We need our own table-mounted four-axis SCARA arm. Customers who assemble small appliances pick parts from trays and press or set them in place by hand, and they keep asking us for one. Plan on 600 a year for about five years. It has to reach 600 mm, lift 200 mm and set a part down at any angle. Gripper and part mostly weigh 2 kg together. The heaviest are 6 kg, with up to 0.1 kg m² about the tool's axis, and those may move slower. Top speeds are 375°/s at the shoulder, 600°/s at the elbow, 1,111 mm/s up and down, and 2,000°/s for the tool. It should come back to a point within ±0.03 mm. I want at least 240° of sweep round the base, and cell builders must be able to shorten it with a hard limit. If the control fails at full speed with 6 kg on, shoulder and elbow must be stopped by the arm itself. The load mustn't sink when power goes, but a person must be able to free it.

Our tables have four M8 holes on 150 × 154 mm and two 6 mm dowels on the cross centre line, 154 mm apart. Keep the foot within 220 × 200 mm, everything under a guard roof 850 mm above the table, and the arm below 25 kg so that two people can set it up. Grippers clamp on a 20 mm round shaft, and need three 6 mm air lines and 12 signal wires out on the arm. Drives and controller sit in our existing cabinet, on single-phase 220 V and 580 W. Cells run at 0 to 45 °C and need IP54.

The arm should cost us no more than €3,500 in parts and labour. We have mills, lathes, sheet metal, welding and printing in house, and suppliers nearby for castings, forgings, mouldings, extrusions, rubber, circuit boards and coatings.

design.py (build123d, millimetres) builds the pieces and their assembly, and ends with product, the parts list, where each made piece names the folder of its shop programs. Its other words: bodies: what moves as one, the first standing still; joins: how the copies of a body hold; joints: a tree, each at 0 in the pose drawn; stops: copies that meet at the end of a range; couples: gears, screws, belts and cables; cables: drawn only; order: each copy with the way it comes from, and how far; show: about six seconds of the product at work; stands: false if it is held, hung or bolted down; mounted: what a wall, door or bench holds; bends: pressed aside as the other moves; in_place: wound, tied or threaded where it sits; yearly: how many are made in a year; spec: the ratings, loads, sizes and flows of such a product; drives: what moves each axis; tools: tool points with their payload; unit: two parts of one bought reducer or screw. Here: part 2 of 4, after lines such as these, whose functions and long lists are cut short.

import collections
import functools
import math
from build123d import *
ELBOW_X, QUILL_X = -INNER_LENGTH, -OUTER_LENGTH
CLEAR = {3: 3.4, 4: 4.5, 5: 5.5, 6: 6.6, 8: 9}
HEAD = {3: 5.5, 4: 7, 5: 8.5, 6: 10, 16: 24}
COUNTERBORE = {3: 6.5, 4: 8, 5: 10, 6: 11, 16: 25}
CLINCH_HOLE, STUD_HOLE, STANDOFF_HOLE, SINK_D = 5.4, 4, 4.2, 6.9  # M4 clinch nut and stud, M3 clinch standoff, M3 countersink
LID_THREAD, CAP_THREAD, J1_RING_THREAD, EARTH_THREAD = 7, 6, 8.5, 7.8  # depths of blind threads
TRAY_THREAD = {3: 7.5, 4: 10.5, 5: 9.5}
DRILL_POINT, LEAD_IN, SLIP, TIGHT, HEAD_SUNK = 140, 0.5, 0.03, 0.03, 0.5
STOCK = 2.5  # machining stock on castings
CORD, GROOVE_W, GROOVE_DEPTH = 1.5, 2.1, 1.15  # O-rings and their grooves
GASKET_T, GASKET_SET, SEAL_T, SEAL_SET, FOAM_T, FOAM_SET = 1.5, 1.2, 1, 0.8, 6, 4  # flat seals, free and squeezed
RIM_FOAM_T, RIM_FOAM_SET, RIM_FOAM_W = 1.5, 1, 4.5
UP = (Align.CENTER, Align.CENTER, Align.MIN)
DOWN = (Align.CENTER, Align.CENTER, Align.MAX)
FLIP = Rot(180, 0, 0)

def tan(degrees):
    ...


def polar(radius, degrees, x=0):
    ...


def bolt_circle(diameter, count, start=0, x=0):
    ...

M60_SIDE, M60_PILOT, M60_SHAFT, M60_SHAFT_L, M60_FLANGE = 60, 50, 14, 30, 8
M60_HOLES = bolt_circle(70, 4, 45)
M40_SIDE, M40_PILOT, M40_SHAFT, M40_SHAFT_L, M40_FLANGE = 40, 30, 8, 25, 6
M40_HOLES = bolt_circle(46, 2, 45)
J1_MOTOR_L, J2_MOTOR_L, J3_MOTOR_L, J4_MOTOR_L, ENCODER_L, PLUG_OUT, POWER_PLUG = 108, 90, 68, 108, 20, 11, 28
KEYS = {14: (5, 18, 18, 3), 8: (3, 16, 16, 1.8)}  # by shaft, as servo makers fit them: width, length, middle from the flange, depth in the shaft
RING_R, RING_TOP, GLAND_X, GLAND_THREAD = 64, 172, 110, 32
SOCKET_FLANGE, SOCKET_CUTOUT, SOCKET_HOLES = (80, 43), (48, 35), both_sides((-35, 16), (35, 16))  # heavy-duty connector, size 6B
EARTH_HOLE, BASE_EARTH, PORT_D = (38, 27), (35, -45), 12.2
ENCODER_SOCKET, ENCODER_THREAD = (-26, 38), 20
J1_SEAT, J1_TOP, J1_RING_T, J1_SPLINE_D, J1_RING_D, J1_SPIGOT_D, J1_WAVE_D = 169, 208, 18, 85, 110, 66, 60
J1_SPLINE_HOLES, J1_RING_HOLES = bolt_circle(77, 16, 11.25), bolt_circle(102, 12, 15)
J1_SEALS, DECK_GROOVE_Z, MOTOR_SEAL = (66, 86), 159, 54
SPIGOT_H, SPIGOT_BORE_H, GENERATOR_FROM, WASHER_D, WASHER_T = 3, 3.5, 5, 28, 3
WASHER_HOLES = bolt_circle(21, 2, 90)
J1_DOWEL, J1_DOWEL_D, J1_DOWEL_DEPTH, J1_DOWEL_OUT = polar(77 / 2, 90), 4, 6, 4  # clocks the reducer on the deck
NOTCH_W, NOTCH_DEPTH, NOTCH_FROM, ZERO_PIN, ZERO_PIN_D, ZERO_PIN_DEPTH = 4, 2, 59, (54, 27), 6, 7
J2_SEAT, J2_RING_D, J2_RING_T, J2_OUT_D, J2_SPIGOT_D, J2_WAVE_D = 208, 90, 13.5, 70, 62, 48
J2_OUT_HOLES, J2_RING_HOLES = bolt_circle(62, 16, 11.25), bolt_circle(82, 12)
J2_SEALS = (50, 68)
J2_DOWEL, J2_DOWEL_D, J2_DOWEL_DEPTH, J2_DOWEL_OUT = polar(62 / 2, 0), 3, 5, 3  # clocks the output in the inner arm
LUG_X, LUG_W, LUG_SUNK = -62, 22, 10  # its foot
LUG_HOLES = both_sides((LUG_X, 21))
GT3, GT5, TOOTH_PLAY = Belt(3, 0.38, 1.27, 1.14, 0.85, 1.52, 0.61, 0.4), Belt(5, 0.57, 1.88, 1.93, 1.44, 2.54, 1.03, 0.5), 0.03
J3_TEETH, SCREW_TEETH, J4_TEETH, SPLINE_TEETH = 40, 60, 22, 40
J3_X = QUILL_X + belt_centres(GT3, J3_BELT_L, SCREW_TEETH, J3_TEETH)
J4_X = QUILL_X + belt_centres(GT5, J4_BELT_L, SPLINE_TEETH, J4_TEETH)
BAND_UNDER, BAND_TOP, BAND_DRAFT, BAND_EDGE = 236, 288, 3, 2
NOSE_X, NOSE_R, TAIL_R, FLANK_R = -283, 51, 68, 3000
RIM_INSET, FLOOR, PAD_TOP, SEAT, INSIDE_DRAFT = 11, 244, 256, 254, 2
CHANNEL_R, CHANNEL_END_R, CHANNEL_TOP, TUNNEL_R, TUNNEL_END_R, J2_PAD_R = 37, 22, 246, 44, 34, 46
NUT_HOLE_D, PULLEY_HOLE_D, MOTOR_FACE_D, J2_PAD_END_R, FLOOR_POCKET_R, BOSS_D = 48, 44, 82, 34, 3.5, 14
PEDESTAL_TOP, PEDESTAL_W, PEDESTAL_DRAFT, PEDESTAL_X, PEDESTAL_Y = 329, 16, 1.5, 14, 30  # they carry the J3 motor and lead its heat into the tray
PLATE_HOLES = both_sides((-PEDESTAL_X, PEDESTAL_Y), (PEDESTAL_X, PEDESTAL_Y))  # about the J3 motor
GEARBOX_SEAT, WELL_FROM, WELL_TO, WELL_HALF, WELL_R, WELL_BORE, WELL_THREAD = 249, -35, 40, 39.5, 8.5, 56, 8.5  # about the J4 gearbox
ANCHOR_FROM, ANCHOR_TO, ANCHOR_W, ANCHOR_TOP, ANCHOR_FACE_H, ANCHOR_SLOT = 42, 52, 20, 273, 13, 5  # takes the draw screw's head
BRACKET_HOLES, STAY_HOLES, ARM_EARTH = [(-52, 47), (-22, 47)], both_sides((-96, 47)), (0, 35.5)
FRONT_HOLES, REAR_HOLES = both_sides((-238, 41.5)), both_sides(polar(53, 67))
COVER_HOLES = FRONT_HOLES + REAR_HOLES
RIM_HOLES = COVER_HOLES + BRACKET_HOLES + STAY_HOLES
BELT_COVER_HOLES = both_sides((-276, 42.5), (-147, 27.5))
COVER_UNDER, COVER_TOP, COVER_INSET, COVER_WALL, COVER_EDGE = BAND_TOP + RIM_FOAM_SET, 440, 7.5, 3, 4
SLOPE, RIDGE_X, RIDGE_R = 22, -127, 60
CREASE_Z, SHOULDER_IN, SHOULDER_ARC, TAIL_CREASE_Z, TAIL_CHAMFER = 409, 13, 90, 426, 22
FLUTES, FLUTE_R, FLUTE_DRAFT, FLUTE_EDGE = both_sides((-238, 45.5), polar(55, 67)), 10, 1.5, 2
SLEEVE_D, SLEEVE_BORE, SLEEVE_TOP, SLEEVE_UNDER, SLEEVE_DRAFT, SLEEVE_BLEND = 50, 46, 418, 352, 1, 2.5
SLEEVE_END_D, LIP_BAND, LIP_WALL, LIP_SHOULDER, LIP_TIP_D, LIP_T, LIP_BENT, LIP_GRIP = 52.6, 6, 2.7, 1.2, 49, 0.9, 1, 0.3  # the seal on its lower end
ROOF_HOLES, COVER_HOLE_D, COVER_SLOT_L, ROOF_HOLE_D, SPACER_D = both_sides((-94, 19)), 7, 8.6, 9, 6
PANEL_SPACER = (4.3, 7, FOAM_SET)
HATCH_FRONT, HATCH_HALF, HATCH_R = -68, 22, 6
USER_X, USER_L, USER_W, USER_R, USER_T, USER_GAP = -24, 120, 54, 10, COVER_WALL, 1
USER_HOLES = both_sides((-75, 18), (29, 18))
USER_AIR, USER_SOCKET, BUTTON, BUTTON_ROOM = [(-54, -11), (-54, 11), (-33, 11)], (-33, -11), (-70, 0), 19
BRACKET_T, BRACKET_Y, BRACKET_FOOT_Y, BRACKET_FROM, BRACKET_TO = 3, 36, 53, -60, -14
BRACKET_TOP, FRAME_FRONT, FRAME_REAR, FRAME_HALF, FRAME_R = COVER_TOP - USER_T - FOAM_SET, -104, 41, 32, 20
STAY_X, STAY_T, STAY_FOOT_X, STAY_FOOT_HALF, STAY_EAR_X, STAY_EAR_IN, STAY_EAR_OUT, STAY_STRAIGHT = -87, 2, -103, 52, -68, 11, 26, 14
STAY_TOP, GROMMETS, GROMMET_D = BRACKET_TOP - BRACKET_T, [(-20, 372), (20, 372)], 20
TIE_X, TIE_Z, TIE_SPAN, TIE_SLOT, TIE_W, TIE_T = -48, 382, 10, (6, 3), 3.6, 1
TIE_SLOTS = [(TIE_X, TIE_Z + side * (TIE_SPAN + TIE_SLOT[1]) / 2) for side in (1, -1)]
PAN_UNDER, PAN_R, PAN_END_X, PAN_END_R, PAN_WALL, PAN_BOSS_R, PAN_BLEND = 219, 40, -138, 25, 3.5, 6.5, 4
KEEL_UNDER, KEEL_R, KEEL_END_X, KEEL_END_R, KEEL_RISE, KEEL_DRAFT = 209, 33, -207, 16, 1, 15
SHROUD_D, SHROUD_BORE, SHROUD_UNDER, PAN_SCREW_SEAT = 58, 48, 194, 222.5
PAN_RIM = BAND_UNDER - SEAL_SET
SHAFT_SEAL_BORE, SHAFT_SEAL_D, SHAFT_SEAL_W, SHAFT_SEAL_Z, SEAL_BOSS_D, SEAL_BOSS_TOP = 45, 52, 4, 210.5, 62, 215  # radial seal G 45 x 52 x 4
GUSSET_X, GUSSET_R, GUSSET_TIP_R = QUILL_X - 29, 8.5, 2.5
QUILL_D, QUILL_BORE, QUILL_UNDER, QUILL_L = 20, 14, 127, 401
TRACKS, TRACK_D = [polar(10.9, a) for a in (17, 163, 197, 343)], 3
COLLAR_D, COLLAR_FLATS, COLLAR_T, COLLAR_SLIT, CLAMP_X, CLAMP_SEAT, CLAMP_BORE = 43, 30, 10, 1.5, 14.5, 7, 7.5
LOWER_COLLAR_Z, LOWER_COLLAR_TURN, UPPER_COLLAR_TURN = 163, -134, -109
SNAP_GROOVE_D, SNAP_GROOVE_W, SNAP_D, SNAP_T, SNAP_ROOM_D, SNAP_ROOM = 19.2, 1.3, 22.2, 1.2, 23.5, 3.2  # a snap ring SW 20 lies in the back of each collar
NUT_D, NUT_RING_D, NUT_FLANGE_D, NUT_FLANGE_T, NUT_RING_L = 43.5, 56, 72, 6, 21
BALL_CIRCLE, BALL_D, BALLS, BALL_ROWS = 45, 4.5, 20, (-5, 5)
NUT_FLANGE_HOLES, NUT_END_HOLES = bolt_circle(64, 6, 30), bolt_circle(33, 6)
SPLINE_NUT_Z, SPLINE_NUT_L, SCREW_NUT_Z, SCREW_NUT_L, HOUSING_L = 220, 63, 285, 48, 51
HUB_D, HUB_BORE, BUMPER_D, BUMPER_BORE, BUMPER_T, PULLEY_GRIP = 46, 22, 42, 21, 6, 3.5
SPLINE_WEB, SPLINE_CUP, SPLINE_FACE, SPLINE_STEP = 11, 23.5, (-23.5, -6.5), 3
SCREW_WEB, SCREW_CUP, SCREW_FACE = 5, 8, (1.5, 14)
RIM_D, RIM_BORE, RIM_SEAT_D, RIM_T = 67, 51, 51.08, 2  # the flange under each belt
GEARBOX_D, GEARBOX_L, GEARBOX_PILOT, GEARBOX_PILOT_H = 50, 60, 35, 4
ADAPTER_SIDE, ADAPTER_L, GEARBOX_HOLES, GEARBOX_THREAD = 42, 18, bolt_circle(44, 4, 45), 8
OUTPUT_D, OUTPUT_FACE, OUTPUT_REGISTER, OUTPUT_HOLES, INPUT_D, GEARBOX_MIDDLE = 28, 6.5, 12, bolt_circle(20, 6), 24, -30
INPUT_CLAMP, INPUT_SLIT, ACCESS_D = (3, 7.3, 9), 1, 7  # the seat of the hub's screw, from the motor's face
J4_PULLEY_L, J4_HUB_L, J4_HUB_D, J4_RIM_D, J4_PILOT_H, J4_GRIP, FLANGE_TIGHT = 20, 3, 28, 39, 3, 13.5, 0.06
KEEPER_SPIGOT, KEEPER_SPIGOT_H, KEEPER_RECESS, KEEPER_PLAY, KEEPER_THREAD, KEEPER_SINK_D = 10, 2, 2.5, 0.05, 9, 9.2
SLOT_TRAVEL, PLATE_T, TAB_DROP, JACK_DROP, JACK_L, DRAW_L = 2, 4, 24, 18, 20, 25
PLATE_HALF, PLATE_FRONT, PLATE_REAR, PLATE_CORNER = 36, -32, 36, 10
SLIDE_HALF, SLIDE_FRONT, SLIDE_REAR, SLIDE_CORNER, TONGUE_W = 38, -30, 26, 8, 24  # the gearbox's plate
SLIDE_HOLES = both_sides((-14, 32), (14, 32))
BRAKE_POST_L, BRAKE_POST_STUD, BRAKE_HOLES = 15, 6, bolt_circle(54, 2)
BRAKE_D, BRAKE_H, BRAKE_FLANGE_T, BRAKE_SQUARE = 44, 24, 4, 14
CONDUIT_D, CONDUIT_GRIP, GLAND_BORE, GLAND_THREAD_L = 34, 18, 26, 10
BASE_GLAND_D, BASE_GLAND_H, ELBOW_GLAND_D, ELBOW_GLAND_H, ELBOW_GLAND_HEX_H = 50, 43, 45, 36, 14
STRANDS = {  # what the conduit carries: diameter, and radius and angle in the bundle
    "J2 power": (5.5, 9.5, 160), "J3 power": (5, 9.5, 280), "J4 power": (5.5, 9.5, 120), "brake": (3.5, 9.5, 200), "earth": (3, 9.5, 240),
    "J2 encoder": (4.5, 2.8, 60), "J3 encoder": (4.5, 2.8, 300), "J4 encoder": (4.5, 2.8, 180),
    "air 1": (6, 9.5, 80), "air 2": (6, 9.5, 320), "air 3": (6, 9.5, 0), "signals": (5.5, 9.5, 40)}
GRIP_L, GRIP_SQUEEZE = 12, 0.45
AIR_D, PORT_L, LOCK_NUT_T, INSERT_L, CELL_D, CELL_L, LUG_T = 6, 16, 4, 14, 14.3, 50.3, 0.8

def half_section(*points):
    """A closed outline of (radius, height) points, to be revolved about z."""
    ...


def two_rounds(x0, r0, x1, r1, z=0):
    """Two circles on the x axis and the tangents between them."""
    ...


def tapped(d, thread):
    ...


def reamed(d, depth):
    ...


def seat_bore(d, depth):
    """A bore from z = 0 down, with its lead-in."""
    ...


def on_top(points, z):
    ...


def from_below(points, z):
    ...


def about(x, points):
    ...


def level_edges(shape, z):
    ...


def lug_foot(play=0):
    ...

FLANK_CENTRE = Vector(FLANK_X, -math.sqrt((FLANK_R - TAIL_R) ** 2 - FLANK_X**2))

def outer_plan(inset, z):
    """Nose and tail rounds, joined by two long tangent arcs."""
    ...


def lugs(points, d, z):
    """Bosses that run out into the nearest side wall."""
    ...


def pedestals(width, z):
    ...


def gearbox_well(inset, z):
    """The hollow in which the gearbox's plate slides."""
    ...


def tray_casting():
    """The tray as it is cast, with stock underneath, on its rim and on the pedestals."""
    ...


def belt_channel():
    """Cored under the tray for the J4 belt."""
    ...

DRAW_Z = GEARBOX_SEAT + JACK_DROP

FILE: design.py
def make_outer_arm():
    with BuildPart() as tray:
        add(tray_casting())
        add(belt_channel(), mode=Mode.SUBTRACT)
        # machined faces: underside, pedestals and rim
        split(bisect_by=Plane.XY.offset(BAND_UNDER))
        split(bisect_by=Plane.XY.offset(PEDESTAL_TOP), keep=Keep.BOTTOM)
        with BuildSketch(Plane.XY.offset(BAND_TOP)):
            add(outer_plan(0, 0))
            add(pedestals(PEDESTAL_W, 0), mode=Mode.SUBTRACT)
        extrude(amount=STOCK, mode=Mode.SUBTRACT)
        # seats, from above: J2 motor with its O-ring, spline nut, and the gearbox's plate with the anchor of its draw screw
        for x, face, bore in ((0, MOTOR_FACE_D, M60_PILOT), (QUILL_X, NUT_FLANGE_D, NUT_HOLE_D)):
            with Locations((x, 0, SEAT)):
                Cylinder(face / 2, PAD_TOP - SEAT, align=UP, mode=Mode.SUBTRACT)
                Cylinder(bore / 2, SEAT - BAND_UNDER, align=DOWN, mode=Mode.SUBTRACT)
        revolve(half_section(*seal_groove(MOTOR_SEAL, SEAT, -1)), Axis.Z, mode=Mode.SUBTRACT)
        extrude(gearbox_well(0, GEARBOX_SEAT), PAD_TOP - GEARBOX_SEAT, mode=Mode.SUBTRACT)
        with Locations((J4_X, 0, GEARBOX_SEAT)):
            Cylinder(WELL_BORE / 2, GEARBOX_SEAT - CHANNEL_TOP + 0.5, align=DOWN, mode=Mode.SUBTRACT)
            Cylinder(PULLEY_HOLE_D / 2, GEARBOX_SEAT - BAND_UNDER, align=DOWN, mode=Mode.SUBTRACT)
        with Locations((J4_X + ANCHOR_TO, 0, ANCHOR_TOP)):
            Box(2 * STOCK, ANCHOR_W, ANCHOR_FACE_H, align=(Align.MIN, Align.CENTER, Align.MAX), mode=Mode.SUBTRACT)
            Box(ANCHOR_TO - ANCHOR_FROM, ANCHOR_SLOT, ANCHOR_TOP - DRAW_Z + ANCHOR_SLOT / 2, align=(Align.MAX, Align.CENTER, Align.MAX), mode=Mode.SUBTRACT)
        for points, z, d, depth in ((M60_HOLES, SEAT, 5, TRAY_THREAD[5]), (about(J3_X, PLATE_HOLES), PEDESTAL_TOP, 4, TRAY_THREAD[4]), (RIM_HOLES, BAND_TOP, 4, TRAY_THREAD[4]),
                                    (about(J4_X, SLIDE_HOLES), GEARBOX_SEAT, 4, WELL_THREAD), ([ARM_EARTH], SEAT, 4, EARTH_THREAD)):
            with Locations(*on_top(points, z)):
                add(tapped(d, depth), mode=Mode.SUBTRACT)
        with Locations(*on_top(about(QUILL_X, NUT_FLANGE_HOLES), SEAT)):
            Cylinder(4 / 2, SEAT - CHANNEL_TOP, align=DOWN, mode=Mode.SUBTRACT)
        # from below: J2 reducer, stop lug, zero pin and belt cover
        with Locations(*from_below([(0, 0)], BAND_UNDER)):
            add(seat_bore(J2_SPIGOT_D, SPIGOT_BORE_H), mode=Mode.SUBTRACT)
        extrude(Pos(0, 0, BAND_UNDER) * lug_foot(), LUG_SUNK, dir=(0, 0, 1), mode=Mode.SUBTRACT)
        with Locations(*on_top(LUG_HOLES, PAD_TOP)):
            Cylinder(5 / 2, PAD_TOP - BAND_UNDER, align=DOWN, mode=Mode.SUBTRACT)
        with Locations(*from_below(J2_RING_HOLES + BELT_COVER_HOLES, BAND_UNDER)):
            add(tapped(3, TRAY_THREAD[3]), mode=Mode.SUBTRACT)
        with Locations(*from_below([ZERO_PIN], BAND_UNDER)):
            add(reamed(ZERO_PIN_D, ZERO_PIN_DEPTH), mode=Mode.SUBTRACT)
    return tray.part


def rim_gasket_outline():
    with BuildSketch() as sketch:
        add(outer_plan(COVER_INSET, 0))
        with BuildSketch(mode=Mode.PRIVATE) as opening:
            add(outer_plan(COVER_INSET + RIM_FOAM_W, 0))
            add(lugs(COVER_HOLES, BOSS_D, 0), mode=Mode.SUBTRACT)
        add(opening.sketch, mode=Mode.SUBTRACT)
        with Locations(*COVER_HOLES):
            Circle(SPACER_D / 2, mode=Mode.SUBTRACT)
    return sketch.sketch


def make_rim_gasket():
    with BuildPart() as gasket:
        extrude(rim_gasket_outline(), RIM_FOAM_T, dir=(0, 0, 1))
    return gasket.part


@functools.cache
def cover_body(wall):
    """The cover's outside, or with a wall the room inside it."""
    top, slope_drop = COVER_TOP - wall, wall / math.cos(math.radians(SLOPE))
    ridge = RIDGE_X + (slope_drop - wall) / tan(SLOPE)
    crease = FLANK_R - COVER_INSET - wall - (CREASE_Z - COVER_UNDER) * tan(BAND_DRAFT)
    tail = TAIL_R - COVER_INSET - wall - (TAIL_CREASE_Z - COVER_UNDER) * tan(BAND_DRAFT)
    with BuildPart() as body:
        extrude(outer_plan(COVER_INSET + wall, COVER_UNDER), COVER_TOP - COVER_UNDER + 5, taper=BAND_DRAFT)
        # roof: a slope from the nose to a level top
        with BuildSketch(Plane.XZ.offset(-TAIL_R)):
            with BuildLine():
                nose = (ridge - 220, top - 220 * tan(SLOPE))
                FilletPolyline(nose, (ridge, top), (TAIL_R, top), radius=RIDGE_R - wall)
                Polyline((TAIL_R, top), (TAIL_R, FLOOR), (nose[0], FLOOR), nose)
            make_face()
        extrude(amount=2 * TAIL_R, mode=Mode.INTERSECT)
        # shoulders along the flanks and round the tail
        with BuildSketch(Plane(FLANK_CENTRE, x_dir=(*polar(1, 84), 0), z_dir=(*polar(1, -6), 0))):
            with BuildLine():
                low, high = (crease + 1, CREASE_Z - 4), (crease - SHOULDER_IN - 2.5, COVER_TOP + 4)
                RadiusArc(low, high, -SHOULDER_ARC)
                Polyline(high, (crease + 20, high[1]), (crease + 20, low[1]), low)
            make_face()
        shoulder = revolve(axis=Axis(FLANK_CENTRE, (0, 0, 1)), revolution_arc=14, mode=Mode.SUBTRACT)
        add(shoulder.mirror(Plane.XZ), mode=Mode.SUBTRACT)
        with BuildSketch(Plane.XZ.rotated((0, 0, -89))):
            Polygon((tail + 5 * tan(TAIL_CHAMFER), TAIL_CREASE_Z - 5), (TAIL_R, TAIL_CREASE_Z - 5), (TAIL_R, TAIL_CREASE_Z + 20), (tail - 20 * tan(TAIL_CHAMFER), TAIL_CREASE_Z + 20), align=None)
        revolve(axis=Axis.Z, revolution_arc=178, mode=Mode.SUBTRACT)
        roof = [edge for face in body.faces() if face.normal_at().Z > 0.9 for edge in face.edges()]
        fillet([edge for edge in roof if roof.count(edge) == 1], max(COVER_EDGE - wall, 1.5))
        # flutes over the four screws
        rise = COVER_TOP + 5 - COVER_UNDER
        with Locations(*on_top(FLUTES, COVER_UNDER + COVER_WALL - wall)):
            Cone(FLUTE_R + wall, FLUTE_R + wall + rise * tan(FLUTE_DRAFT), rise, align=UP, mode=Mode.SUBTRACT)
        if not wall:
            walls = [face for face in body.faces().filter_by(GeomType.CONE) if min(math.dist((face.center().X, face.center().Y), at) for at in FLUTES) < 2 * FLUTE_R and face.area > 900]
            fillet([edge for face in walls for edge in face.edges() if edge.bounding_box().min.Z > COVER_UNDER + COVER_WALL - 0.1 and edge.bounding_box().max.Z > COVER_UNDER + COVER_WALL + 1], FLUTE_EDGE)
        # sleeve round the quill
        mouth, length = (SLEEVE_BORE if wall else SLEEVE_D) / 2, SLEEVE_TOP - SLEEVE_UNDER
        if wall:  # it runs on inside, and carries a seal that rides on the screw pulley
            with Locations((QUILL_X, 0, SLEEVE_UNDER)):
                Cone(SLEEVE_END_D / 2, SLEEVE_END_D / 2 + length * tan(SLEEVE_DRAFT), length, align=UP, mode=Mode.SUBTRACT)
        with Locations((QUILL_X, 0, SLEEVE_TOP)):
            Cone(mouth + length * tan(SLEEVE_DRAFT), mouth, length, align=DOWN)
        if not wall:
            fillet(body.edges(Select.NEW), SLEEVE_BLEND)
    return body.part


def hatch():
    """The screw holes, and the window round the user panel: it lets the cover slide up the conduit while the harness stays in place."""
    with BuildPart() as openings:
        with BuildSketch(Plane.XY.offset(COVER_TOP - COVER_WALL)):
            with Locations((USER_X, 0)):
                RectangleRounded(USER_L + 2 * USER_GAP, USER_W + 2 * USER_GAP, USER_R + USER_GAP)
        extrude(amount=COVER_WALL, taper=-3)
        with BuildSketch(Plane.XY.offset(COVER_UNDER)):
            with Locations(*FRONT_HOLES):
                Circle(COVER_HOLE_D / 2)
            with Locations(*REAR_HOLES):
                SlotOverall(COVER_SLOT_L, COVER_HOLE_D)
        extrude(amount=COVER_WALL)
        with Locations(*on_top(ROOF_HOLES, COVER_TOP - COVER_WALL)):
            Cylinder(ROOF_HOLE_D / 2, COVER_WALL, align=UP)
    return openings.part


def make_arm_cover():
    with BuildPart() as cover:
        add(cover_body(0))
        add(cover_body(COVER_WALL), mode=Mode.SUBTRACT)
        add(hatch(), mode=Mode.SUBTRACT)
    return cover.part


def make_sleeve_seal():
    """Stretched on the lower end of the cover's sleeve, which is z = 0. Its greased lip points inward, so that water in the sleeve presses it on the screw pulley."""
    bore, outside, tip = SLEEVE_END_D / 2 - LIP_GRIP, SLEEVE_END_D / 2 + LIP_WALL, LIP_TIP_D / 2
    low = SCREW_NUT_Z + SCREW_NUT_L + SCREW_FACE[1] - LIP_BENT - SLEEVE_UNDER
    root, step = outside - 1.5 * LIP_T, -LIP_SHOULDER
    with BuildPart() as seal:
        revolve(half_section((bore, 0), (bore, LIP_BAND - LEAD_IN), (bore + LEAD_IN, LIP_BAND), (outside, LIP_BAND), (outside, step - LIP_T), (tip + LIP_T / 2, low),
                             (tip - LIP_T / 3, low + LIP_T / 2), (root, step - LIP_T / 2), (root, step), (tip + LIP_T, step), (tip + LIP_T, 0)), Axis.Z)
    return seal.part


def pan_outline(wall, z=0):
    """The pan's rim with its four bosses, or with a wall the room inside it."""
    with BuildSketch(Plane.XY.offset(z)) as sketch:
        add(two_rounds(QUILL_X, PAN_R - wall, PAN_END_X, PAN_END_R - wall))
        if not wall:
            add(lugs([(x, math.copysign(abs(y) - 20, y)) for x, y in BELT_COVER_HOLES], 2 * PAN_BOSS_R, 0))
            offset(amount=PAN_BLEND)
            offset(amount=-PAN_BLEND)
    return sketch.sketch


@functools.cache
def belt_cover_body(wall):
    """Pan, keel and shroud as cast, or with a wall the room inside them."""
    top, under = BAND_UNDER + STOCK, PAN_UNDER + min(wall, 3.2)
    with BuildPart() as body:
        extrude(pan_outline(wall, top), under - top, taper=INSIDE_DRAFT)
        fillet(level_edges(body, under), 2)
        extrude(two_rounds(QUILL_X, KEEL_R - wall, KEEL_END_X, KEEL_END_R - wall, under), KEEL_UNDER - PAN_UNDER - 1, taper=KEEL_DRAFT)
        split(bisect_by=Plane((QUILL_X - KEEL_R, 0, KEEL_UNDER + wall), z_dir=(-tan(KEEL_RISE), 0, 1)))
        fillet(body.faces().sort_by(Axis.Z)[0].edges(), 1)
        if not wall:
            fillet(body.faces().filter_by(Plane.XY).sort_by(Axis.Z)[0].inner_wires()[0].edges(), 2)
            with Locations((GUSSET_X, 0, KEEL_UNDER + 0.5)):
                Cone(GUSSET_TIP_R, GUSSET_R, PAN_UNDER - KEEL_UNDER, align=UP)
        else:  # the boss for the shaft seal
            with Locations((QUILL_X, 0, SEAL_BOSS_TOP)):
                Cone(SEAL_BOSS_D / 2 + 1, SEAL_BOSS_D / 2, SEAL_BOSS_TOP - KEEL_UNDER, align=DOWN, mode=Mode.SUBTRACT)
        mouth = (SHROUD_BORE if wall else SHROUD_D) / 2
        with Locations((QUILL_X, 0, SHROUD_UNDER)):
            Cone(mouth, mouth + 22 * tan(1.5), 22, align=UP)
    return body.part


def make_belt_cover():
    with BuildPart() as cover:
        add(belt_cover_body(0))
        add(belt_cover_body(PAN_WALL), mode=Mode.SUBTRACT)
        split(bisect_by=Plane.XY.offset(PAN_RIM), keep=Keep.BOTTOM)
        with Locations((QUILL_X, 0, SEAL_BOSS_TOP)):
            add(seat_bore(SHAFT_SEAL_D, SEAL_BOSS_TOP - SHAFT_SEAL_Z), mode=Mode.SUBTRACT)
        with Locations(*from_below(BELT_COVER_HOLES, PAN_UNDER)):
            CounterBoreHole(CLEAR[3] / 2, COUNTERBORE[3] / 2, PAN_SCREW_SEAT - PAN_UNDER)
    return cover.part


def pan_gasket_outline():
    with BuildSketch() as sketch:
        add(pan_outline(0))
        add(pan_outline(PAN_WALL), mode=Mode.SUBTRACT)
        with Locations(*BELT_COVER_HOLES):
            Circle(CLEAR[3] / 2, mode=Mode.SUBTRACT)
    return sketch.sketch


def make_belt_cover_gasket():
    with BuildPart() as gasket:
        extrude(pan_gasket_outline(), SEAL_T, dir=(0, 0, 1))
    return gasket.part


def user_panel_outline():
    with BuildSketch() as sketch:
        with Locations((USER_X, 0)):
            RectangleRounded(USER_L, USER_W, USER_R)
        for points, d in ((USER_HOLES, CLEAR[4]), (USER_AIR + [USER_SOCKET, BUTTON], PORT_D), ([(0, 0)], GLAND_THREAD + 0.3)):
            with Locations(*points):
                Circle(d / 2, mode=Mode.SUBTRACT)
    return sketch.sketch


def make_user_panel():
    with BuildPart() as panel:
        extrude(user_panel_outline(), USER_T)
    return panel.part


def frame_outline(*holes):
    """A frame that lies under the edge of the user panel and under the cover's rim round it; holes: (points, diameter)."""
    with BuildSketch() as sketch:
        with Locations((FRAME_FRONT, 0)):
            RectangleRounded(FRAME_REAR - FRAME_FRONT, 2 * FRAME_HALF, FRAME_R, align=(Align.MIN, Align.CENTER))
        with BuildSketch(mode=Mode.PRIVATE) as opening:
            Rectangle(-HATCH_FRONT, 2 * HATCH_HALF, align=(Align.MAX, Align.CENTER))
            fillet(opening.vertices().group_by(Axis.X)[0], HATCH_R)
            Circle(HATCH_HALF)
            with Locations(BUTTON):
                Circle(BUTTON_ROOM / 2)
        add(opening.sketch, mode=Mode.SUBTRACT)
        for points, d in holes:
            with Locations(*points):
                Circle(d / 2, mode=Mode.SUBTRACT)
    return sketch.sketch


def top_gasket_outline():
    return frame_outline((USER_HOLES, PANEL_SPACER[1]), (ROOF_HOLES, SPACER_D))


def make_top_gasket():
    with BuildPart() as gasket:
        extrude(top_gasket_outline(), FOAM_T)
    return gasket.part


def bracket_frame(reach):
    """The bracket's top, seen from above, with its neck running out to y = reach."""
    with BuildSketch() as sketch:
        add(frame_outline((USER_HOLES[:2], CLEAR[4]), (USER_HOLES[2:] + ROOF_HOLES, CLINCH_HOLE)))
        with Locations((BRACKET_FROM, HATCH_HALF)):
            Rectangle(BRACKET_TO - BRACKET_FROM, reach - HATCH_HALF, align=(Align.MIN, Align.MIN))
    return sketch.sketch


def make_harness_bracket():
    """A Z of sheet: its foot stands on the tray, its top carries the user panel and is screwed to the cover, and J3's cables are tied to its leg."""
    t, top = BRACKET_T, BRACKET_TOP
    with BuildPart() as bracket:
        with BuildSketch(Plane.YZ.offset(BRACKET_FROM)) as side:
            Polygon((FRAME_HALF, top), (FRAME_HALF, top - t), (BRACKET_Y, top - t), (BRACKET_Y, BAND_TOP), (BRACKET_FOOT_Y, BAND_TOP),
                    (BRACKET_FOOT_Y, BAND_TOP + t), (BRACKET_Y + t, BAND_TOP + t), (BRACKET_Y + t, top), align=None)
            for corners, radius in ((((BRACKET_Y, top - t), (BRACKET_Y + t, BAND_TOP + t)), t), (((BRACKET_Y + t, top), (BRACKET_Y, BAND_TOP)), 2 * t)):
                fillet(side.vertices().filter_by(lambda v: (round(v.X), round(v.Y)) in corners), radius)
        extrude(amount=BRACKET_TO - BRACKET_FROM)
        extrude(Pos(0, 0, top - t) * bracket_frame(FRAME_HALF), t)
        with Locations(*on_top(BRACKET_HOLES, BAND_TOP)):
            Cylinder(CLEAR[4] / 2, t, align=UP, mode=Mode.SUBTRACT)
        with BuildSketch(Plane.XZ.offset(-BRACKET_Y)):
            with Locations(*TIE_SLOTS):
                SlotOverall(*TIE_SLOT)
        extrude(amount=-t, mode=Mode.SUBTRACT)
    return bracket.part


def stay_web():
    """The stay seen from behind, across and up."""
    with BuildSketch() as sketch:
        side = [(STAY_FOOT_HALF, BAND_TOP), (STAY_FOOT_HALF, BAND_TOP + STAY_STRAIGHT), (STAY_EAR_OUT, STAY_TOP - STAY_STRAIGHT), (STAY_EAR_OUT, STAY_TOP)]
        Polygon(*side, *[(-y, z) for y, z in reversed(side)], align=None)
        with Locations((0, STAY_TOP)):
            RectangleRounded(2 * STAY_EAR_IN, STAY_STRAIGHT, 2, mode=Mode.SUBTRACT)
        with Locations(*GROMMETS):
            Circle(GROMMET_D / 2, mode=Mode.SUBTRACT)
    return sketch.sketch


def make_bracket_stay():
    """A Z of sheet across the tray: it holds the bracket's top against the conduit's side pull, and guides the leads of J3 and J4."""
    t, x = STAY_T, STAY_X
    with BuildPart() as stay:
        with BuildSketch(Plane.XZ) as side:
            Polygon((STAY_FOOT_X, BAND_TOP), (x + t, BAND_TOP), (x + t, STAY_TOP - t), (STAY_EAR_X, STAY_TOP - t),
                    (STAY_EAR_X, STAY_TOP), (x, STAY_TOP), (x, BAND_TOP + t), (STAY_FOOT_X, BAND_TOP + t), align=None)
            for corners, radius in ((((x, BAND_TOP + t), (x + t, STAY_TOP - t)), t), (((x + t, BAND_TOP), (x, STAY_TOP)), 2 * t)):
                fillet(side.vertices().filter_by(lambda v: (round(v.X), round(v.Y)) in corners), radius)
        extrude(amount=STAY_FOOT_HALF, both=True)
        extrude(Plane.YZ.offset(STAY_FOOT_X) * stay_web(), STAY_EAR_X - STAY_FOOT_X, dir=(1, 0, 0), mode=Mode.INTERSECT)
        for points, z, d in ((STAY_HOLES, BAND_TOP, CLEAR[4]), (USER_HOLES[:2], STAY_TOP - t, CLINCH_HOLE)):
            with Locations(*on_top(points, z)):
                Cylinder(d / 2, t, align=UP, mode=Mode.SUBTRACT)
    return stay.part


# ======== J3 and J4 drives


def tip_radius(belt, teeth):
    return teeth * belt.pitch / math.tau - belt.pitch_line

@functools.cache
def toothed_section(belt, teeth):
    """A timing pulley across its teeth: each groove is the belt's round tooth with a little play, and its edges are rounded."""
    tip, flank_r = tip_radius(belt, teeth), belt.flank_r + TOOTH_PLAY
    nose = Vector(tip - belt.tooth + belt.tip_r, 0)
    flank = nose + Vector(math.sqrt((belt.flank_r - belt.tip_r) ** 2 - belt.flank_offset**2), -belt.flank_offset)
    low, high = flank + (nose - flank).normalized() * flank_r, flank + Vector(polar(flank_r, 70))
    with BuildSketch() as groove:
        with BuildLine():
            RadiusArc(low, high, flank_r)
            Line(high, (high.X, -high.Y))
            RadiusArc((high.X, -high.Y), (low.X, -low.Y), flank_r)
            ThreePointArc((low.X, -low.Y), (tip - belt.tooth - TOOTH_PLAY, 0), low)
        make_face()
    with BuildSketch() as section:
        Circle(tip)
        with PolarLocations(0, teeth):
            add(groove.sketch, mode=Mode.SUBTRACT)
        fillet(section.vertices().filter_by(lambda v: math.hypot(v.X, v.Y) > tip - 1e-3), belt.rounding)
    return section.sketch


def nut_pulley(belt, teeth, web, depth, *outside):
    """Turned from toothed stock, and screwed to the end of a ball nut: z = 0 is the face that seats on the nut."""
    cup, bore = NUT_D / 2, HUB_BORE / 2
    with BuildPart() as pulley:
        extrude(toothed_section(belt, teeth), web + depth + 5, both=True)
        revolve(half_section((bore, 0), (cup, 0), (cup, LEAD_IN - depth), (cup + LEAD_IN, -depth), *outside, (bore, web)), Axis.Z, mode=Mode.INTERSECT)
        with Locations(*on_top(NUT_END_HOLES, web)):
            CounterBoreHole(CLEAR[4] / 2, COUNTERBORE[4] / 2, web - PULLEY_GRIP)
    return pulley.part


def make_spline_pulley():
    """Its hub runs in the belt cover's shaft seal."""
    (start, end), rim, seat, hub = SPLINE_FACE, RIM_D / 2, RIM_SEAT_D / 2, SHAFT_SEAL_BORE / 2
    return nut_pulley(GT5, SPLINE_TEETH, SPLINE_WEB, SPLINE_CUP, (rim, start), (rim, end), (seat, end), (seat, SPLINE_STEP), (hub, SPLINE_STEP),
                      (hub, SPLINE_WEB - LEAD_IN), (hub - LEAD_IN, SPLINE_WEB))


def make_screw_pulley():
    """The sleeve's seal rides on its top face."""
    (start, end), rim, seat = SCREW_FACE, RIM_D / 2, RIM_SEAT_D / 2
    return nut_pulley(GT3, SCREW_TEETH, SCREW_WEB, SCREW_CUP, (seat, -SCREW_CUP), (seat, start), (rim, start), (rim, end), (HUB_D / 2, end), (HUB_D / 2, SCREW_WEB))


def pressed_flange(bore, outside):
    """z = RIM_T is the belt's side."""
    with BuildPart() as flange:
        Cylinder(outside / 2, RIM_T, align=UP)
        Hole(bore / 2)
        chamfer(level_edges(flange, RIM_T).filter_by(GeomType.CIRCLE), LEAD_IN)
    return flange.part


def make_pulley_flange():
    """Pressed on under the teeth, it keeps the belt from walking down."""
    return pressed_flange(RIM_BORE, RIM_D)


def make_j4_pulley():
    """Turned from toothed stock: z = 0 is the face that seats on the gearbox's output flange."""
    pilot, hub, rim, end = (OUTPUT_REGISTER - SLIP) / 2, (J4_HUB_D + FLANGE_TIGHT) / 2, J4_RIM_D / 2, J4_PULLEY_L
    with BuildPart() as pulley:
        extrude(toothed_section(GT5, J4_TEETH), end + 1, both=True)
        revolve(half_section((0, -J4_PILOT_H), (pilot - LEAD_IN, -J4_PILOT_H), (pilot, LEAD_IN - J4_PILOT_H), (pilot, 0), (hub, 0), (hub, J4_HUB_L), (rim, J4_HUB_L), (rim, end), (0, end)),
                Axis.Z, mode=Mode.INTERSECT)
        with Locations(*on_top(OUTPUT_HOLES, end)):
            CounterBoreHole(CLEAR[3] / 2, COUNTERBORE[3] / 2, end - J4_GRIP)
        with Locations((0, 0, end)):
            Cylinder(KEEPER_SPIGOT / 2, KEEPER_RECESS, align=DOWN, mode=Mode.SUBTRACT)
        with Locations((0, 0, end - KEEPER_RECESS)):
            add(tapped(4, KEEPER_THREAD), mode=Mode.SUBTRACT)
    return pulley.part


def make_j4_pulley_flange():
    """Pressed on over the teeth, it keeps the belt from walking up."""
    return pressed_flange(J4_HUB_D, J4_RIM_D)


def make_belt_keeper():
    """The J4 pulley's lower flange: with its one screw out, the slack belt slides on and off the teeth. z = RIM_T is the belt's side."""
    spigot, rim, top = KEEPER_SPIGOT / 2 - KEEPER_PLAY, J4_RIM_D / 2, RIM_T + KEEPER_SPIGOT_H
    with BuildPart() as keeper:
        revolve(half_section((0, 0), (rim, 0), (rim, RIM_T - LEAD_IN), (rim - LEAD_IN, RIM_T), (spigot, RIM_T), (spigot, top - LEAD_IN), (spigot - LEAD_IN, top), (0, top)), Axis.Z)
        with Locations(FLIP):
            CounterSinkHole(CLEAR[4] / 2, KEEPER_SINK_D / 2, counter_sink_angle=90)
    return keeper.part


def make_nut_housing():
    """One bore holds the outer rings of both ball nuts in line."""
    bore, rim = NUT_RING_D / 2, NUT_FLANGE_D / 2
    with BuildPart() as housing:
        revolve(half_section((bore, LEAD_IN), (bore + LEAD_IN, 0), (rim, 0), (rim, HOUSING_L), (bore + LEAD_IN, HOUSING_L), (bore, HOUSING_L - LEAD_IN)), Axis.Z)
        with Locations(*NUT_FLANGE_HOLES):
            Hole(CLEAR[4] / 2)
    return housing.part


JACK_HOLES = [PEDESTAL_Y, -PEDESTAL_Y]


def bent_tab(width):
    """The bend and the tab at the back of a plate whose underside is z = 0; it hangs down."""
    t = PLATE_T
    with BuildPart() as tab:
        with BuildSketch(Plane.XZ):
            with Locations((PLATE_REAR - 2 * t, -t)):
                Circle(2 * t)
                Circle(t, mode=Mode.SUBTRACT)
                Rectangle(2 * t, 2 * t, align=(Align.MIN, Align.MIN), mode=Mode.INTERSECT)
            with Locations((PLATE_REAR, -t)):
                Rectangle(t, TAB_DROP - 2 * t, align=(Align.MAX, Align.MAX))
        extrude(amount=width / 2, both=True)
    return tab.part


def motor_plate_outline(reach):
    """The flat of the J3 motor's plate, running back to x = reach."""
    with BuildSketch() as sketch:
        with Locations((PLATE_FRONT, 0)):
            Rectangle(reach - PLATE_FRONT, 2 * PLATE_HALF, align=(Align.MIN, Align.CENTER))
        fillet(sketch.vertices().group_by(Axis.X)[0], PLATE_CORNER)
        Circle(M40_PILOT / 2 + 0.15, mode=Mode.SUBTRACT)
        with Locations(*PLATE_HOLES):
            SlotCenterToCenter(2 * SLOT_TRAVEL, CLEAR[4], mode=Mode.SUBTRACT)
    return sketch.sketch


def make_motor_plate():
    """Carries the J3 motor and its brake; two jack screws in its tab push it back from the pedestals to tension the belt."""
    t = PLATE_T
    with BuildPart() as plate:
        extrude(motor_plate_outline(PLATE_REAR - 2 * t), t)
        add(bent_tab(2 * PLATE_HALF))
        with Locations(*on_top(M40_HOLES + BRAKE_HOLES, 0)):
            Cylinder(4 / 2, t, align=UP, mode=Mode.SUBTRACT)
        with Locations(*[Pos(PLATE_REAR, y, t - JACK_DROP) * Rot(0, 90, 0) for y in JACK_HOLES]):
            Cylinder(4 / 2, t, align=DOWN, mode=Mode.SUBTRACT)
    return plate.part


def gearbox_plate_outline(reach):
    """The flat of the gearbox's plate, with a tongue that runs back to x = reach."""
    with BuildSketch() as sketch:
        with Locations((SLIDE_FRONT, 0)):
            RectangleRounded(SLIDE_REAR - SLIDE_FRONT, 2 * SLIDE_HALF, SLIDE_CORNER, align=(Align.MIN, Align.CENTER))
        Rectangle(reach, TONGUE_W, align=(Align.MIN, Align.CENTER))
        Circle(GEARBOX_PILOT / 2 + 0.15, mode=Mode.SUBTRACT)
        with Locations(*SLIDE_HOLES):
            SlotCenterToCenter(2 * SLOT_TRAVEL, CLEAR[4], mode=Mode.SUBTRACT)
    return sketch.sketch


def make_gearbox_plate():
    """Lies flat on the tray; a draw screw in its tab pulls it back to tension the J4 belt, to 210 N a strand."""
    t = PLATE_T
    with BuildPart() as plate:
        extrude(gearbox_plate_outline(PLATE_REAR - 2 * t), t)
        add(Pos(0, 0, t) * FLIP * bent_tab(TONGUE_W))
        with Locations(*on_top(GEARBOX_HOLES, 0)):
            Cylinder(CLEAR[4] / 2, t, align=UP, mode=Mode.SUBTRACT)
        with Locations(Pos(PLATE_REAR, 0, JACK_DROP) * Rot(0, 90, 0)):
            Cylinder(4 / 2, t, align=DOWN, mode=Mode.SUBTRACT)
    return plate.part


def collar_outline():
    with BuildSketch() as sketch:
        Circle(COLLAR_D / 2)
        Rectangle(COLLAR_D, COLLAR_FLATS, mode=Mode.INTERSECT)
    return sketch.sketch


CLAMP_SEAT_PLACE = Pos(CLAMP_X, CLAMP_SEAT, COLLAR_T / 2) * Rot(-90, 0, 0)


def make_stop_collar():
    with BuildPart() as collar:
        extrude(collar_outline(), COLLAR_T)
        Hole(QUILL_D / 2)
        chamfer(level_edges(collar, COLLAR_T).filter_by(GeomType.CIRCLE).filter_by(lambda e: e.radius < COLLAR_FLATS / 2), LEAD_IN)
        Cylinder(SNAP_ROOM_D / 2, SNAP_ROOM, align=UP, mode=Mode.SUBTRACT)
        Box(COLLAR_D, COLLAR_SLIT, COLLAR_T, align=(Align.MIN, Align.CENTER, Align.MIN), mode=Mode.SUBTRACT)
        with Locations(CLAMP_SEAT_PLACE):
            Cylinder(CLAMP_BORE / 2, COLLAR_FLATS / 2, align=UP, mode=Mode.SUBTRACT)
            Cylinder(CLEAR[4] / 2, CLAMP_SEAT, align=DOWN, mode=Mode.SUBTRACT)
            Cylinder(4 / 2, COLLAR_FLATS, align=DOWN, mode=Mode.SUBTRACT)
    return collar.part


def make_bumper():
    """Notched, so that the pulley's screws come out past it."""
    with BuildPart() as bumper:
        with BuildSketch():
            Circle(BUMPER_D / 2)
            Circle(BUMPER_BORE / 2, mode=Mode.SUBTRACT)
            for x, y in NUT_END_HOLES:
                SlotCenterPoint((1.5 * x, 1.5 * y), (x, y), HEAD[4] + 0.4, mode=Mode.SUBTRACT)
        extrude(amount=BUMPER_T)
    return bumper.part


# ======== Bought units, modelled to their outside sizes


def motor_case(side, length, pilot, holes, clear, flange, shaft):
    """Stator and end shields: z = 0 is the mounting face, and the shaft points up."""
    with BuildPart() as case:
        with BuildSketch():
            Rectangle(side, side)
            Circle(side * 2 / 3 + (side < 50), mode=Mode.INTERSECT)
        extrude(amount=ENCODER_L - length)
        with Locations(*on_top(holes, -flange)):
            Cylinder(clear, length, align=DOWN, mode=Mode.SUBTRACT)
        with Locations(*holes):
            Hole(clear / 2)
        Cylinder((pilot - SLIP) / 2, 2.5, align=UP)
        with Locations((side / 2, 0, -POWER_PLUG)):
            Box(PLUG_OUT, 14, 14, align=(Align.MIN, Align.CENTER, Align.CENTER))
        with Locations((0, 0, -10)):
            Cylinder(side / 4 + 0.5, length - ENCODER_L - 18, align=DOWN, mode=Mode.SUBTRACT)
        Hole((shaft + 0.05) / 2)
    return case.part


def motor_encoder(side, length):
    with BuildPart() as encoder:
        with Locations((0, 0, -length)):
            Cylinder(side / 2 - 0.5, ENCODER_L, align=UP)
        fillet(encoder.edges().sort_by(Axis.Z)[0], 2)
        with Locations((0, 0, ENCODER_L / 2 - length)):
            Box(side / 2 + PLUG_OUT, 14, 12, align=(Align.MIN, Align.CENTER, Align.CENTER))
    return encoder.part


@functools.cache
def key(shaft):
    """It lies on the +x side of its shaft; z = 0 is the motor's face."""
    width, length, middle, depth = KEYS[shaft]
    with BuildPart() as bar:
        with BuildSketch(Plane.YZ.offset(shaft / 2 - depth)):
            with Locations((0, middle)):
                SlotOverall(length, width, rotation=90)
        extrude(amount=width)
    return bar.part


def keyed_bore(shaft):
    width, _, _, depth = KEYS[shaft]
    with BuildSketch() as sketch:
        Circle((shaft + 0.01) / 2)
        Rectangle(shaft / 2 - depth + width + 0.2, width + 0.02, align=(Align.MIN, Align.CENTER))
    return sketch.sketch


def rotor(side, length, shaft, shaft_l, end_thread=0):
    with BuildPart() as body:
        with Locations((0, 0, shaft_l)):
            Cylinder(shaft / 2, shaft_l + length - ENCODER_L - 1, align=DOWN)
        chamfer(body.edges().sort_by(Axis.Z)[-1], LEAD_IN)
        with Locations((0, 0, -10.1)):
            Cylinder(side / 4, length - ENCODER_L - 18.2, align=DOWN)
        add(key(shaft), mode=Mode.SUBTRACT)
        if end_thread:
            with Locations((0, 0, shaft_l)):
                add(tapped(end_thread, 11), mode=Mode.SUBTRACT)
    return body.part


def wave_generator(d, cam_from, cam_to):
    """Cam and thin bearing on a keyed hub, whose end is flush with the shaft's; z = 0 is the motor's face."""
    hub, end = WASHER_D / 2, M60_SHAFT_L
    well = [(hub + 1, cam_to), (hub + 1, end)] if cam_to > end else [(hub, cam_to), (hub, end)]
    with BuildPart() as generator:
        revolve(half_section((0, GENERATOR_FROM), (hub, GENERATOR_FROM), (hub, cam_from), (d / 2, cam_from), (d / 2, cam_to), *well, (0, end)), Axis.Z)
        extrude(keyed_bore(M60_SHAFT), end, mode=Mode.SUBTRACT)
        with Locations(*on_top(WASHER_HOLES, end)):
            add(tapped(3, CAP_THREAD), mode=Mode.SUBTRACT)
    return generator.part


INPUT_SEAT = Pos(INPUT_CLAMP) * Rot(0, 90, 0)


def make_gearbox_housing():
    """Ring gear and motor adapter; z = 0 is the mounting face, and the output points up."""
    with BuildPart() as housing:
        Cylinder(GEARBOX_D / 2, GEARBOX_L - ADAPTER_L, align=DOWN)
        Cylinder((GEARBOX_PILOT - SLIP) / 2, GEARBOX_PILOT_H, align=UP)
        with BuildSketch(Plane.XY.offset(-GEARBOX_L)):
            RectangleRounded(ADAPTER_SIDE, ADAPTER_SIDE, 4)
        extrude(amount=ADAPTER_L)
        Hole((INPUT_D + 0.05) / 2)
        with Locations((0, 0, GEARBOX_MIDDLE)):
            Cylinder((OUTPUT_D + 0.05) / 2, GEARBOX_L, align=UP, mode=Mode.SUBTRACT)
        with Locations((0, 0, -GEARBOX_L)):
            Cylinder(M40_PILOT / 2, ADAPTER_L - 2, align=UP, mode=Mode.SUBTRACT)
        with Locations(Pos(0, 0, -GEARBOX_L) * INPUT_SEAT):  # for the key that tightens the input hub
            Cylinder(ACCESS_D / 2, ADAPTER_SIDE, align=UP, mode=Mode.SUBTRACT)
        with Locations(*on_top(GEARBOX_HOLES, 0), *from_below(M40_HOLES, -GEARBOX_L)):
            add(tapped(4, GEARBOX_THREAD), mode=Mode.SUBTRACT)
    return housing.part


def make_gearbox_output():
    """Planet carrier and its flange, with a register and six M3."""
    with BuildPart() as output:
        with Locations((0, 0, OUTPUT_FACE)):
            Cylinder(OUTPUT_D / 2, OUTPUT_FACE - GEARBOX_MIDDLE - 0.1, align=DOWN)
            add(seat_bore(OUTPUT_REGISTER, J4_PILOT_H + 1), mode=Mode.SUBTRACT)
        with Locations(*on_top(OUTPUT_HOLES, OUTPUT_FACE)):
            add(tapped(3, GEARBOX_THREAD), mode=Mode.SUBTRACT)
    return output.part


def make_gearbox_input():
    """The sun wheel's hub, slit and clamped on the motor's keyed shaft; z = 0 is the motor's face."""
    start, collar = 4, 2 * INPUT_CLAMP[2] - 4
    with BuildPart() as hub:
        with Locations((0, 0, start)):
            Cylinder(INPUT_D / 2, GEARBOX_L + GEARBOX_MIDDLE - start - 0.1, align=UP)
        extrude(keyed_bore(M40_SHAFT), M40_SHAFT_L + 1, mode=Mode.SUBTRACT)
        Box(INPUT_SLIT, INPUT_D, collar, align=(Align.CENTER, Align.MIN, Align.MIN), mode=Mode.SUBTRACT)
        with Locations((0, 0, collar)):
            Box(INPUT_D, INPUT_D, INPUT_SLIT, align=(Align.CENTER, Align.MIN, Align.MIN), mode=Mode.SUBTRACT)
        with Locations(INPUT_SEAT):
            Cylinder(6 / 2, INPUT_D, align=UP, mode=Mode.SUBTRACT)
            Cylinder(CLEAR[3] / 2, INPUT_CLAMP[0], align=DOWN, mode=Mode.SUBTRACT)
            Cylinder(3 / 2, INPUT_D, align=DOWN, mode=Mode.SUBTRACT)
    return hub.part


def seal_groove(bore, z, way):
    """The four corners of an O-ring's groove in the face at z; way: 1 if it is sunk upward."""
    inner = (bore + CORD - GROOVE_W) / 2
    return [(inner, z), (inner, z + way * GROOVE_DEPTH), (inner + GROOVE_W, z + way * GROOVE_DEPTH), (inner + GROOVE_W, z)]


def race(radius, z):
    """The vee of a row of crossed rollers, going up."""
    return [(radius, z - 3.5), (radius + 3.5, z), (radius, z + 3.5)]


J1_H, J2_H = J1_TOP - J1_SEAT, BAND_UNDER - J2_SEAT
J1_RING_UNDER = J1_TOP - J1_RING_T


def make_j1_circular_spline():
    """With the inner ring of the crossed roller bearing; z = 0 is its seat on the base."""
    bore, rim = J1_WAVE_D / 2 + 0.9, (J1_SPLINE_D - SLIP) / 2
    with BuildPart() as spline:
        revolve(half_section((bore, 0), *seal_groove(J1_SEALS[0], 0, 1), (rim, 0), *race(rim, 28), (rim, J1_H - 4), (bore + 2, J1_H - 4), (bore + 2, 16), (bore, 16)), Axis.Z)
        with Locations(*from_below(J1_SPLINE_HOLES, 0)):
            add(tapped(4, 10), mode=Mode.SUBTRACT)
        with Locations(J1_DOWEL):
            Cylinder((J1_DOWEL_D + 0.1) / 2, J1_DOWEL_OUT + 1, align=UP, mode=Mode.SUBTRACT)
    return spline.part


def make_j1_flexspline():
    """With the outer ring of the bearing."""
    cup, bore, rim, under, spigot = J1_WAVE_D / 2 + 0.05, J1_SPLINE_D / 2 + 0.03, J1_RING_D / 2, J1_H - J1_RING_T, (J1_SPIGOT_D - SLIP) / 2
    with BuildPart() as spline:
        revolve(half_section((cup, 1), (cup + 0.8, 1), (cup + 0.8, J1_H - 3), (bore, J1_H - 3), *race(bore, 28)[::-1], (bore, under), (rim, under), (rim, J1_H),
                             *seal_groove(J1_SEALS[1], J1_H, -1)[::-1], (spigot, J1_H), (spigot, J1_H + SPIGOT_H), (cup, J1_H + SPIGOT_H)), Axis.Z)
        with Locations(*J1_RING_HOLES):
            Hole(CLEAR[4] / 2)
    return spline.part


def make_j2_circular_spline():
    """With the outer ring of the crossed roller bearing; z = 0 is the output's seat in the inner arm."""
    teeth, bore, rim, under, spigot = J2_WAVE_D / 2 + 0.9, J2_OUT_D / 2 + 0.03, J2_RING_D / 2, J2_H - J2_RING_T, (J2_SPIGOT_D - SLIP) / 2
    with BuildPart() as spline:
        revolve(half_section((teeth, J2_H + SPIGOT_H), (teeth, 23), (bore - 2, 23), *race(bore - 2, 18.5)[::-1], (bore - 2, under), (rim, under), (rim, J2_H),
                             *seal_groove(J2_SEALS[1], J2_H, -1)[::-1], (spigot, J2_H), (spigot, J2_H + SPIGOT_H)), Axis.Z)
        with Locations(*from_below(J2_RING_HOLES, under)):
            CounterBoreHole(CLEAR[3] / 2, 6 / 2, 3.5)
    return spline.part


def make_j2_flexspline():
    """With the output flange, which is the inner ring of the bearing."""
    cup, rim, ring = J2_WAVE_D / 2 + 0.05, (J2_OUT_D - SLIP) / 2, (J2_OUT_D - SLIP) / 2 - 2
    with BuildPart() as spline:
        revolve(half_section((0, 0), *seal_groove(J2_SEALS[0], 0, 1), (rim, 0), (rim, 13.5), (ring, 13.5), *race(ring, 18.5), (ring, 22.5), (cup + 0.8, 22.5), (cup + 0.8, J2_H + 2),
                             (cup, J2_H + 2), (cup, 4), (0, 4)), Axis.Z)
        with Locations(*from_below(J2_OUT_HOLES, 0)):
            add(tapped(3, 8), mode=Mode.SUBTRACT)
        with Locations(J2_DOWEL):
            Cylinder((J2_DOWEL_D + 0.1) / 2, J2_DOWEL_OUT + 1, align=UP, mode=Mode.SUBTRACT)
    return spline.part


def make_quill():
    """The shaft of the ball screw spline; its helical track is left undrawn."""
    with BuildPart() as quill:
        Cylinder(QUILL_D / 2, QUILL_L, align=UP)
        chamfer(quill.edges().filter_by(GeomType.CIRCLE), LEAD_IN)
        Hole(QUILL_BORE / 2)
        with Locations(*TRACKS):
            Hole(TRACK_D / 2)
        for z in (LOWER_COLLAR_Z - QUILL_UNDER + SNAP_ROOM - SNAP_GROOVE_W, QUILL_L - SNAP_ROOM):
            with Locations((0, 0, z)):
                add(tube(SNAP_GROOVE_D, QUILL_D + 1, SNAP_GROOVE_W), mode=Mode.SUBTRACT)
        # the tool's clamp takes the flat, and its set screw the dimple
        with Locations((0, QUILL_D / 2 - 1, 6)):
            Box(QUILL_D, 1, 10, align=(Align.CENTER, Align.MIN, Align.MIN), mode=Mode.SUBTRACT)
        with Locations(Pos(0, -QUILL_D / 2, 13) * Rot(-90, 0, 0)):
            Cone(2, 0, 2, align=UP, mode=Mode.SUBTRACT)
    return quill.part


def ball_nut(length, ring_z, spline):
    """z = 0 is the end that takes the pulley; two ball rows carry it in its ring, whose middle is at ring_z."""
    with BuildPart() as nut:
        Cylinder((NUT_D - SLIP) / 2, length, align=UP)
        with Locations(*[(0, 0, ring_z + z) for z in BALL_ROWS]):
            Torus(BALL_CIRCLE / 2, BALL_D / 2 + 0.02, mode=Mode.SUBTRACT)
        with BuildSketch():
            Circle((QUILL_D + 0.04) / 2)
            if spline:
                with Locations(*TRACKS):
                    Circle(TRACK_D / 2 - 0.02, mode=Mode.SUBTRACT)
        extrude(amount=length, mode=Mode.SUBTRACT)
        with Locations(*from_below(NUT_END_HOLES, 0)):
            add(tapped(4, 8), mode=Mode.SUBTRACT)
    return nut.part


def make_nut_ring():
    """The flanged outer ring of a ball nut's bearing; z = 0 is the back of the flange."""
    with BuildPart() as ring:
        Cylinder((NUT_FLANGE_D - SLIP) / 2, NUT_FLANGE_T, align=UP)
        Cylinder((NUT_RING_D - SLIP) / 2, NUT_RING_L, align=UP)
        Hole(BALL_CIRCLE - NUT_D / 2)
        with Locations(*[(0, 0, NUT_RING_L / 2 + z) for z in BALL_ROWS]):
            Torus(BALL_CIRCLE / 2, BALL_D / 2 + 0.02, mode=Mode.SUBTRACT)
        with Locations(*NUT_FLANGE_HOLES):
            Hole(CLEAR[4] / 2)
    return ring.part


def make_ball_row():
    """One row of a ball nut's support bearing, in its cage."""
    with BuildPart() as row:
        Cylinder(BALL_CIRCLE / 2 + 0.4, BALL_D + 1)
        Hole(BALL_CIRCLE / 2 - 0.4)
        with PolarLocations(BALL_CIRCLE / 2, BALLS):
            Sphere(BALL_D / 2, rotation=(0, 90, 0))
    return row.part


def stock_pulley(belt, teeth, face, shaft):
    """A flanged catalogue pulley with a keyed bore, and a set screw across from the key; z = 0 is the middle of the teeth."""
    tip = tip_radius(belt, teeth)
    with BuildPart() as pulley:
        extrude(toothed_section(belt, teeth), face / 2, both=True)
        with Locations((0, 0, (face + 1) / 2), (0, 0, -(face + 1) / 2)):
            Cylinder(tip + 2.5, 1)
        extrude(keyed_bore(shaft), face, both=True, mode=Mode.SUBTRACT)
        with Locations(Rot(0, -90, 0)):
            Cylinder(4 / 2, tip + 1, align=UP, mode=Mode.SUBTRACT)
    return pulley.part


def belt_loop(belt, x0, teeth0, x1, teeth1, width):
    """Its back, lying on both pulleys; the teeth are left undrawn."""
    with BuildPart() as band:
        for grow, mode in ((belt.back, Mode.ADD), (0.01, Mode.SUBTRACT)):
            extrude(two_rounds(x0, tip_radius(belt, teeth0) + grow, x1, tip_radius(belt, teeth1) + grow, -width / 2), width, mode=mode)
    return band.part


def make_brake_body():
    """Coil, springs and armature; z = 0 is the underside of its two ears."""
    with BuildPart() as brake:
        Cylinder(BRAKE_D / 2, BRAKE_H, align=UP)
        extrude(two_rounds(BRAKE_HOLES[1][0], 5, BRAKE_HOLES[0][0], 5), BRAKE_FLANGE_T)
        Hole(BRAKE_SQUARE * 0.75)
        with Locations((0, 0, 2)):
            Cylinder(BRAKE_D / 2 - 3, 3.2, align=UP, mode=Mode.SUBTRACT)
        with Locations(*BRAKE_HOLES):
            Hole(CLEAR[4] / 2)
    return brake.part


def make_brake_disc():
    with BuildPart() as disc:
        with BuildSketch(Plane.XY.offset(2.05)):
            Circle(BRAKE_D / 2 - 4)
            Rectangle(BRAKE_SQUARE + 0.04, BRAKE_SQUARE + 0.04, mode=Mode.SUBTRACT)
        extrude(amount=3.1)
    return disc.part


def make_brake_hub():
    with BuildPart() as hub:
        with BuildSketch():
            RectangleRounded(BRAKE_SQUARE, BRAKE_SQUARE, 2)
            add(keyed_bore(M40_SHAFT), mode=Mode.SUBTRACT)
        extrude(amount=8)
        with Locations(Pos(0, 0, 3.5) * Rot(0, -90, 0)):
            Cylinder(3 / 2, BRAKE_SQUARE, align=UP, mode=Mode.SUBTRACT)
    return hub.part


def hexagon(across, z=0, bore=0):
    with BuildSketch(Plane.XY.offset(z)) as sketch:
        RegularPolygon(across / 2, 6, major_radius=False)
        if bore:
            Circle(bore / 2, mode=Mode.SUBTRACT)
    return sketch.sketch


def make_base_gland():
    """Swivel fitting for NW29 conduit, M32 x 1.5."""
    with BuildPart() as gland:
        Cylinder(BASE_GLAND_D / 2, BASE_GLAND_H, align=UP)
        fillet(gland.edges().sort_by(Axis.Z)[-1], 4)
        chamfer(gland.edges().sort_by(Axis.Z)[0], 1.5)
        Cylinder(GLAND_THREAD / 2, GLAND_THREAD_L, align=DOWN)
        Hole(GLAND_BORE / 2)
        with Locations((0, 0, BASE_GLAND_H)):
            Cylinder(CONDUIT_D / 2 + 0.25, CONDUIT_GRIP, align=DOWN, mode=Mode.SUBTRACT)
    return gland.part


def make_elbow_gland():
    with BuildPart() as gland:
        Cylinder(ELBOW_GLAND_D / 2, ELBOW_GLAND_H, align=UP)
        with BuildSketch():
            Circle(ELBOW_GLAND_D)
            RegularPolygon(41 / 2, 6, major_radius=False, rotation=10, mode=Mode.SUBTRACT)
        extrude(amount=ELBOW_GLAND_HEX_H, mode=Mode.SUBTRACT)
        with Locations((-ELBOW_GLAND_D / 2, 0, ELBOW_GLAND_HEX_H)):  # the latch that frees the conduit
            Box(5, 9, 6, align=(Align.CENTER, Align.CENTER, Align.MAX))
        Cylinder(GLAND_THREAD / 2, GLAND_THREAD_L, align=DOWN)
        Hole(GLAND_BORE / 2)
        with Locations((0, 0, ELBOW_GLAND_H)):
            Cylinder(CONDUIT_D / 2 + 0.25, CONDUIT_GRIP, align=DOWN, mode=Mode.SUBTRACT)
    return gland.part


def make_harness_insert():
    """Grips and seals each strand where the harness passes a gland."""
    with BuildPart() as insert:
        Cylinder(GLAND_BORE / 2 + GRIP_SQUEEZE, GRIP_L)
        for d, radius, angle in STRANDS.values():
            with Locations(polar(radius, angle)):
                Hole(d / 2)
    return insert.part


def make_connector_seal():
    with BuildPart() as seal:
        with BuildSketch():
            RectangleRounded(*SOCKET_FLANGE, 5)
            RectangleRounded(*SOCKET_CUTOUT, 2, mode=Mode.SUBTRACT)
            with Locations(*SOCKET_HOLES):
                Circle(CLEAR[4] / 2, mode=Mode.SUBTRACT)
        extrude(amount=SEAL_T)
    return seal.part


def lock_nut(across, d):
    with BuildPart() as nut:
        extrude(hexagon(across, bore=d), -LOCK_NUT_T)
    return nut.part


def make_air_union():
    """Bulkhead push-in union for 6 mm tube, M12 x 1."""
    with BuildPart() as union:
        revolve(half_section((0, -PORT_L), (6, -PORT_L), (6, 9.5), (4.3, 11.5), (4.3, 12.5), (5.3, 12.5), (5.3, 14), (0, 14)), Axis.Z)
        extrude(hexagon(14), 3)
        Hole(AIR_D / 2 + 0.05)
    return union.part


def make_signal_socket():
    """12-pin circular socket, M12 x 1."""
    with BuildPart() as socket:
        Cylinder(8, 9, align=UP)
        chamfer(socket.edges().sort_by(Axis.Z)[-1], LEAD_IN)
        Cylinder(6, PORT_L, align=DOWN)
        with Locations(*on_top(bolt_circle(8, 9) + bolt_circle(2.6, 3), 9)):
            Cylinder(0.5, 4, align=DOWN, mode=Mode.SUBTRACT)
    return socket.part


def make_encoder_socket():
    """M23 socket with 17 pins and a screened shell; its thread is M20 x 1.5."""
    with BuildPart() as socket:
        extrude(hexagon(25), 4)
        Cylinder(23 / 2, 22, align=UP)
        chamfer(socket.edges().sort_by(Axis.Z)[-1], LEAD_IN)
        Cylinder(ENCODER_THREAD / 2, INSERT_L, align=DOWN)
        with Locations((0, 0, 22)):
            Cylinder(19 / 2, 10, align=DOWN, mode=Mode.SUBTRACT)
        with Locations(*on_top(bolt_circle(13, 11) + bolt_circle(6.5, 5) + [(0, 0)], 12)):
            Cylinder(0.5, 6, align=UP)
    return socket.part


def make_button_case():
    """Flat push button, M12 x 1."""
    with BuildPart() as case:
        Cylinder(7, 1.5, align=UP)
        chamfer(case.edges().sort_by(Axis.Z)[-1], 1)
        Cylinder(6, PORT_L, align=DOWN)
        with Locations((0, 0, -4)):
            Cylinder(9.1 / 2, 6, align=UP, mode=Mode.SUBTRACT)
    return case.part
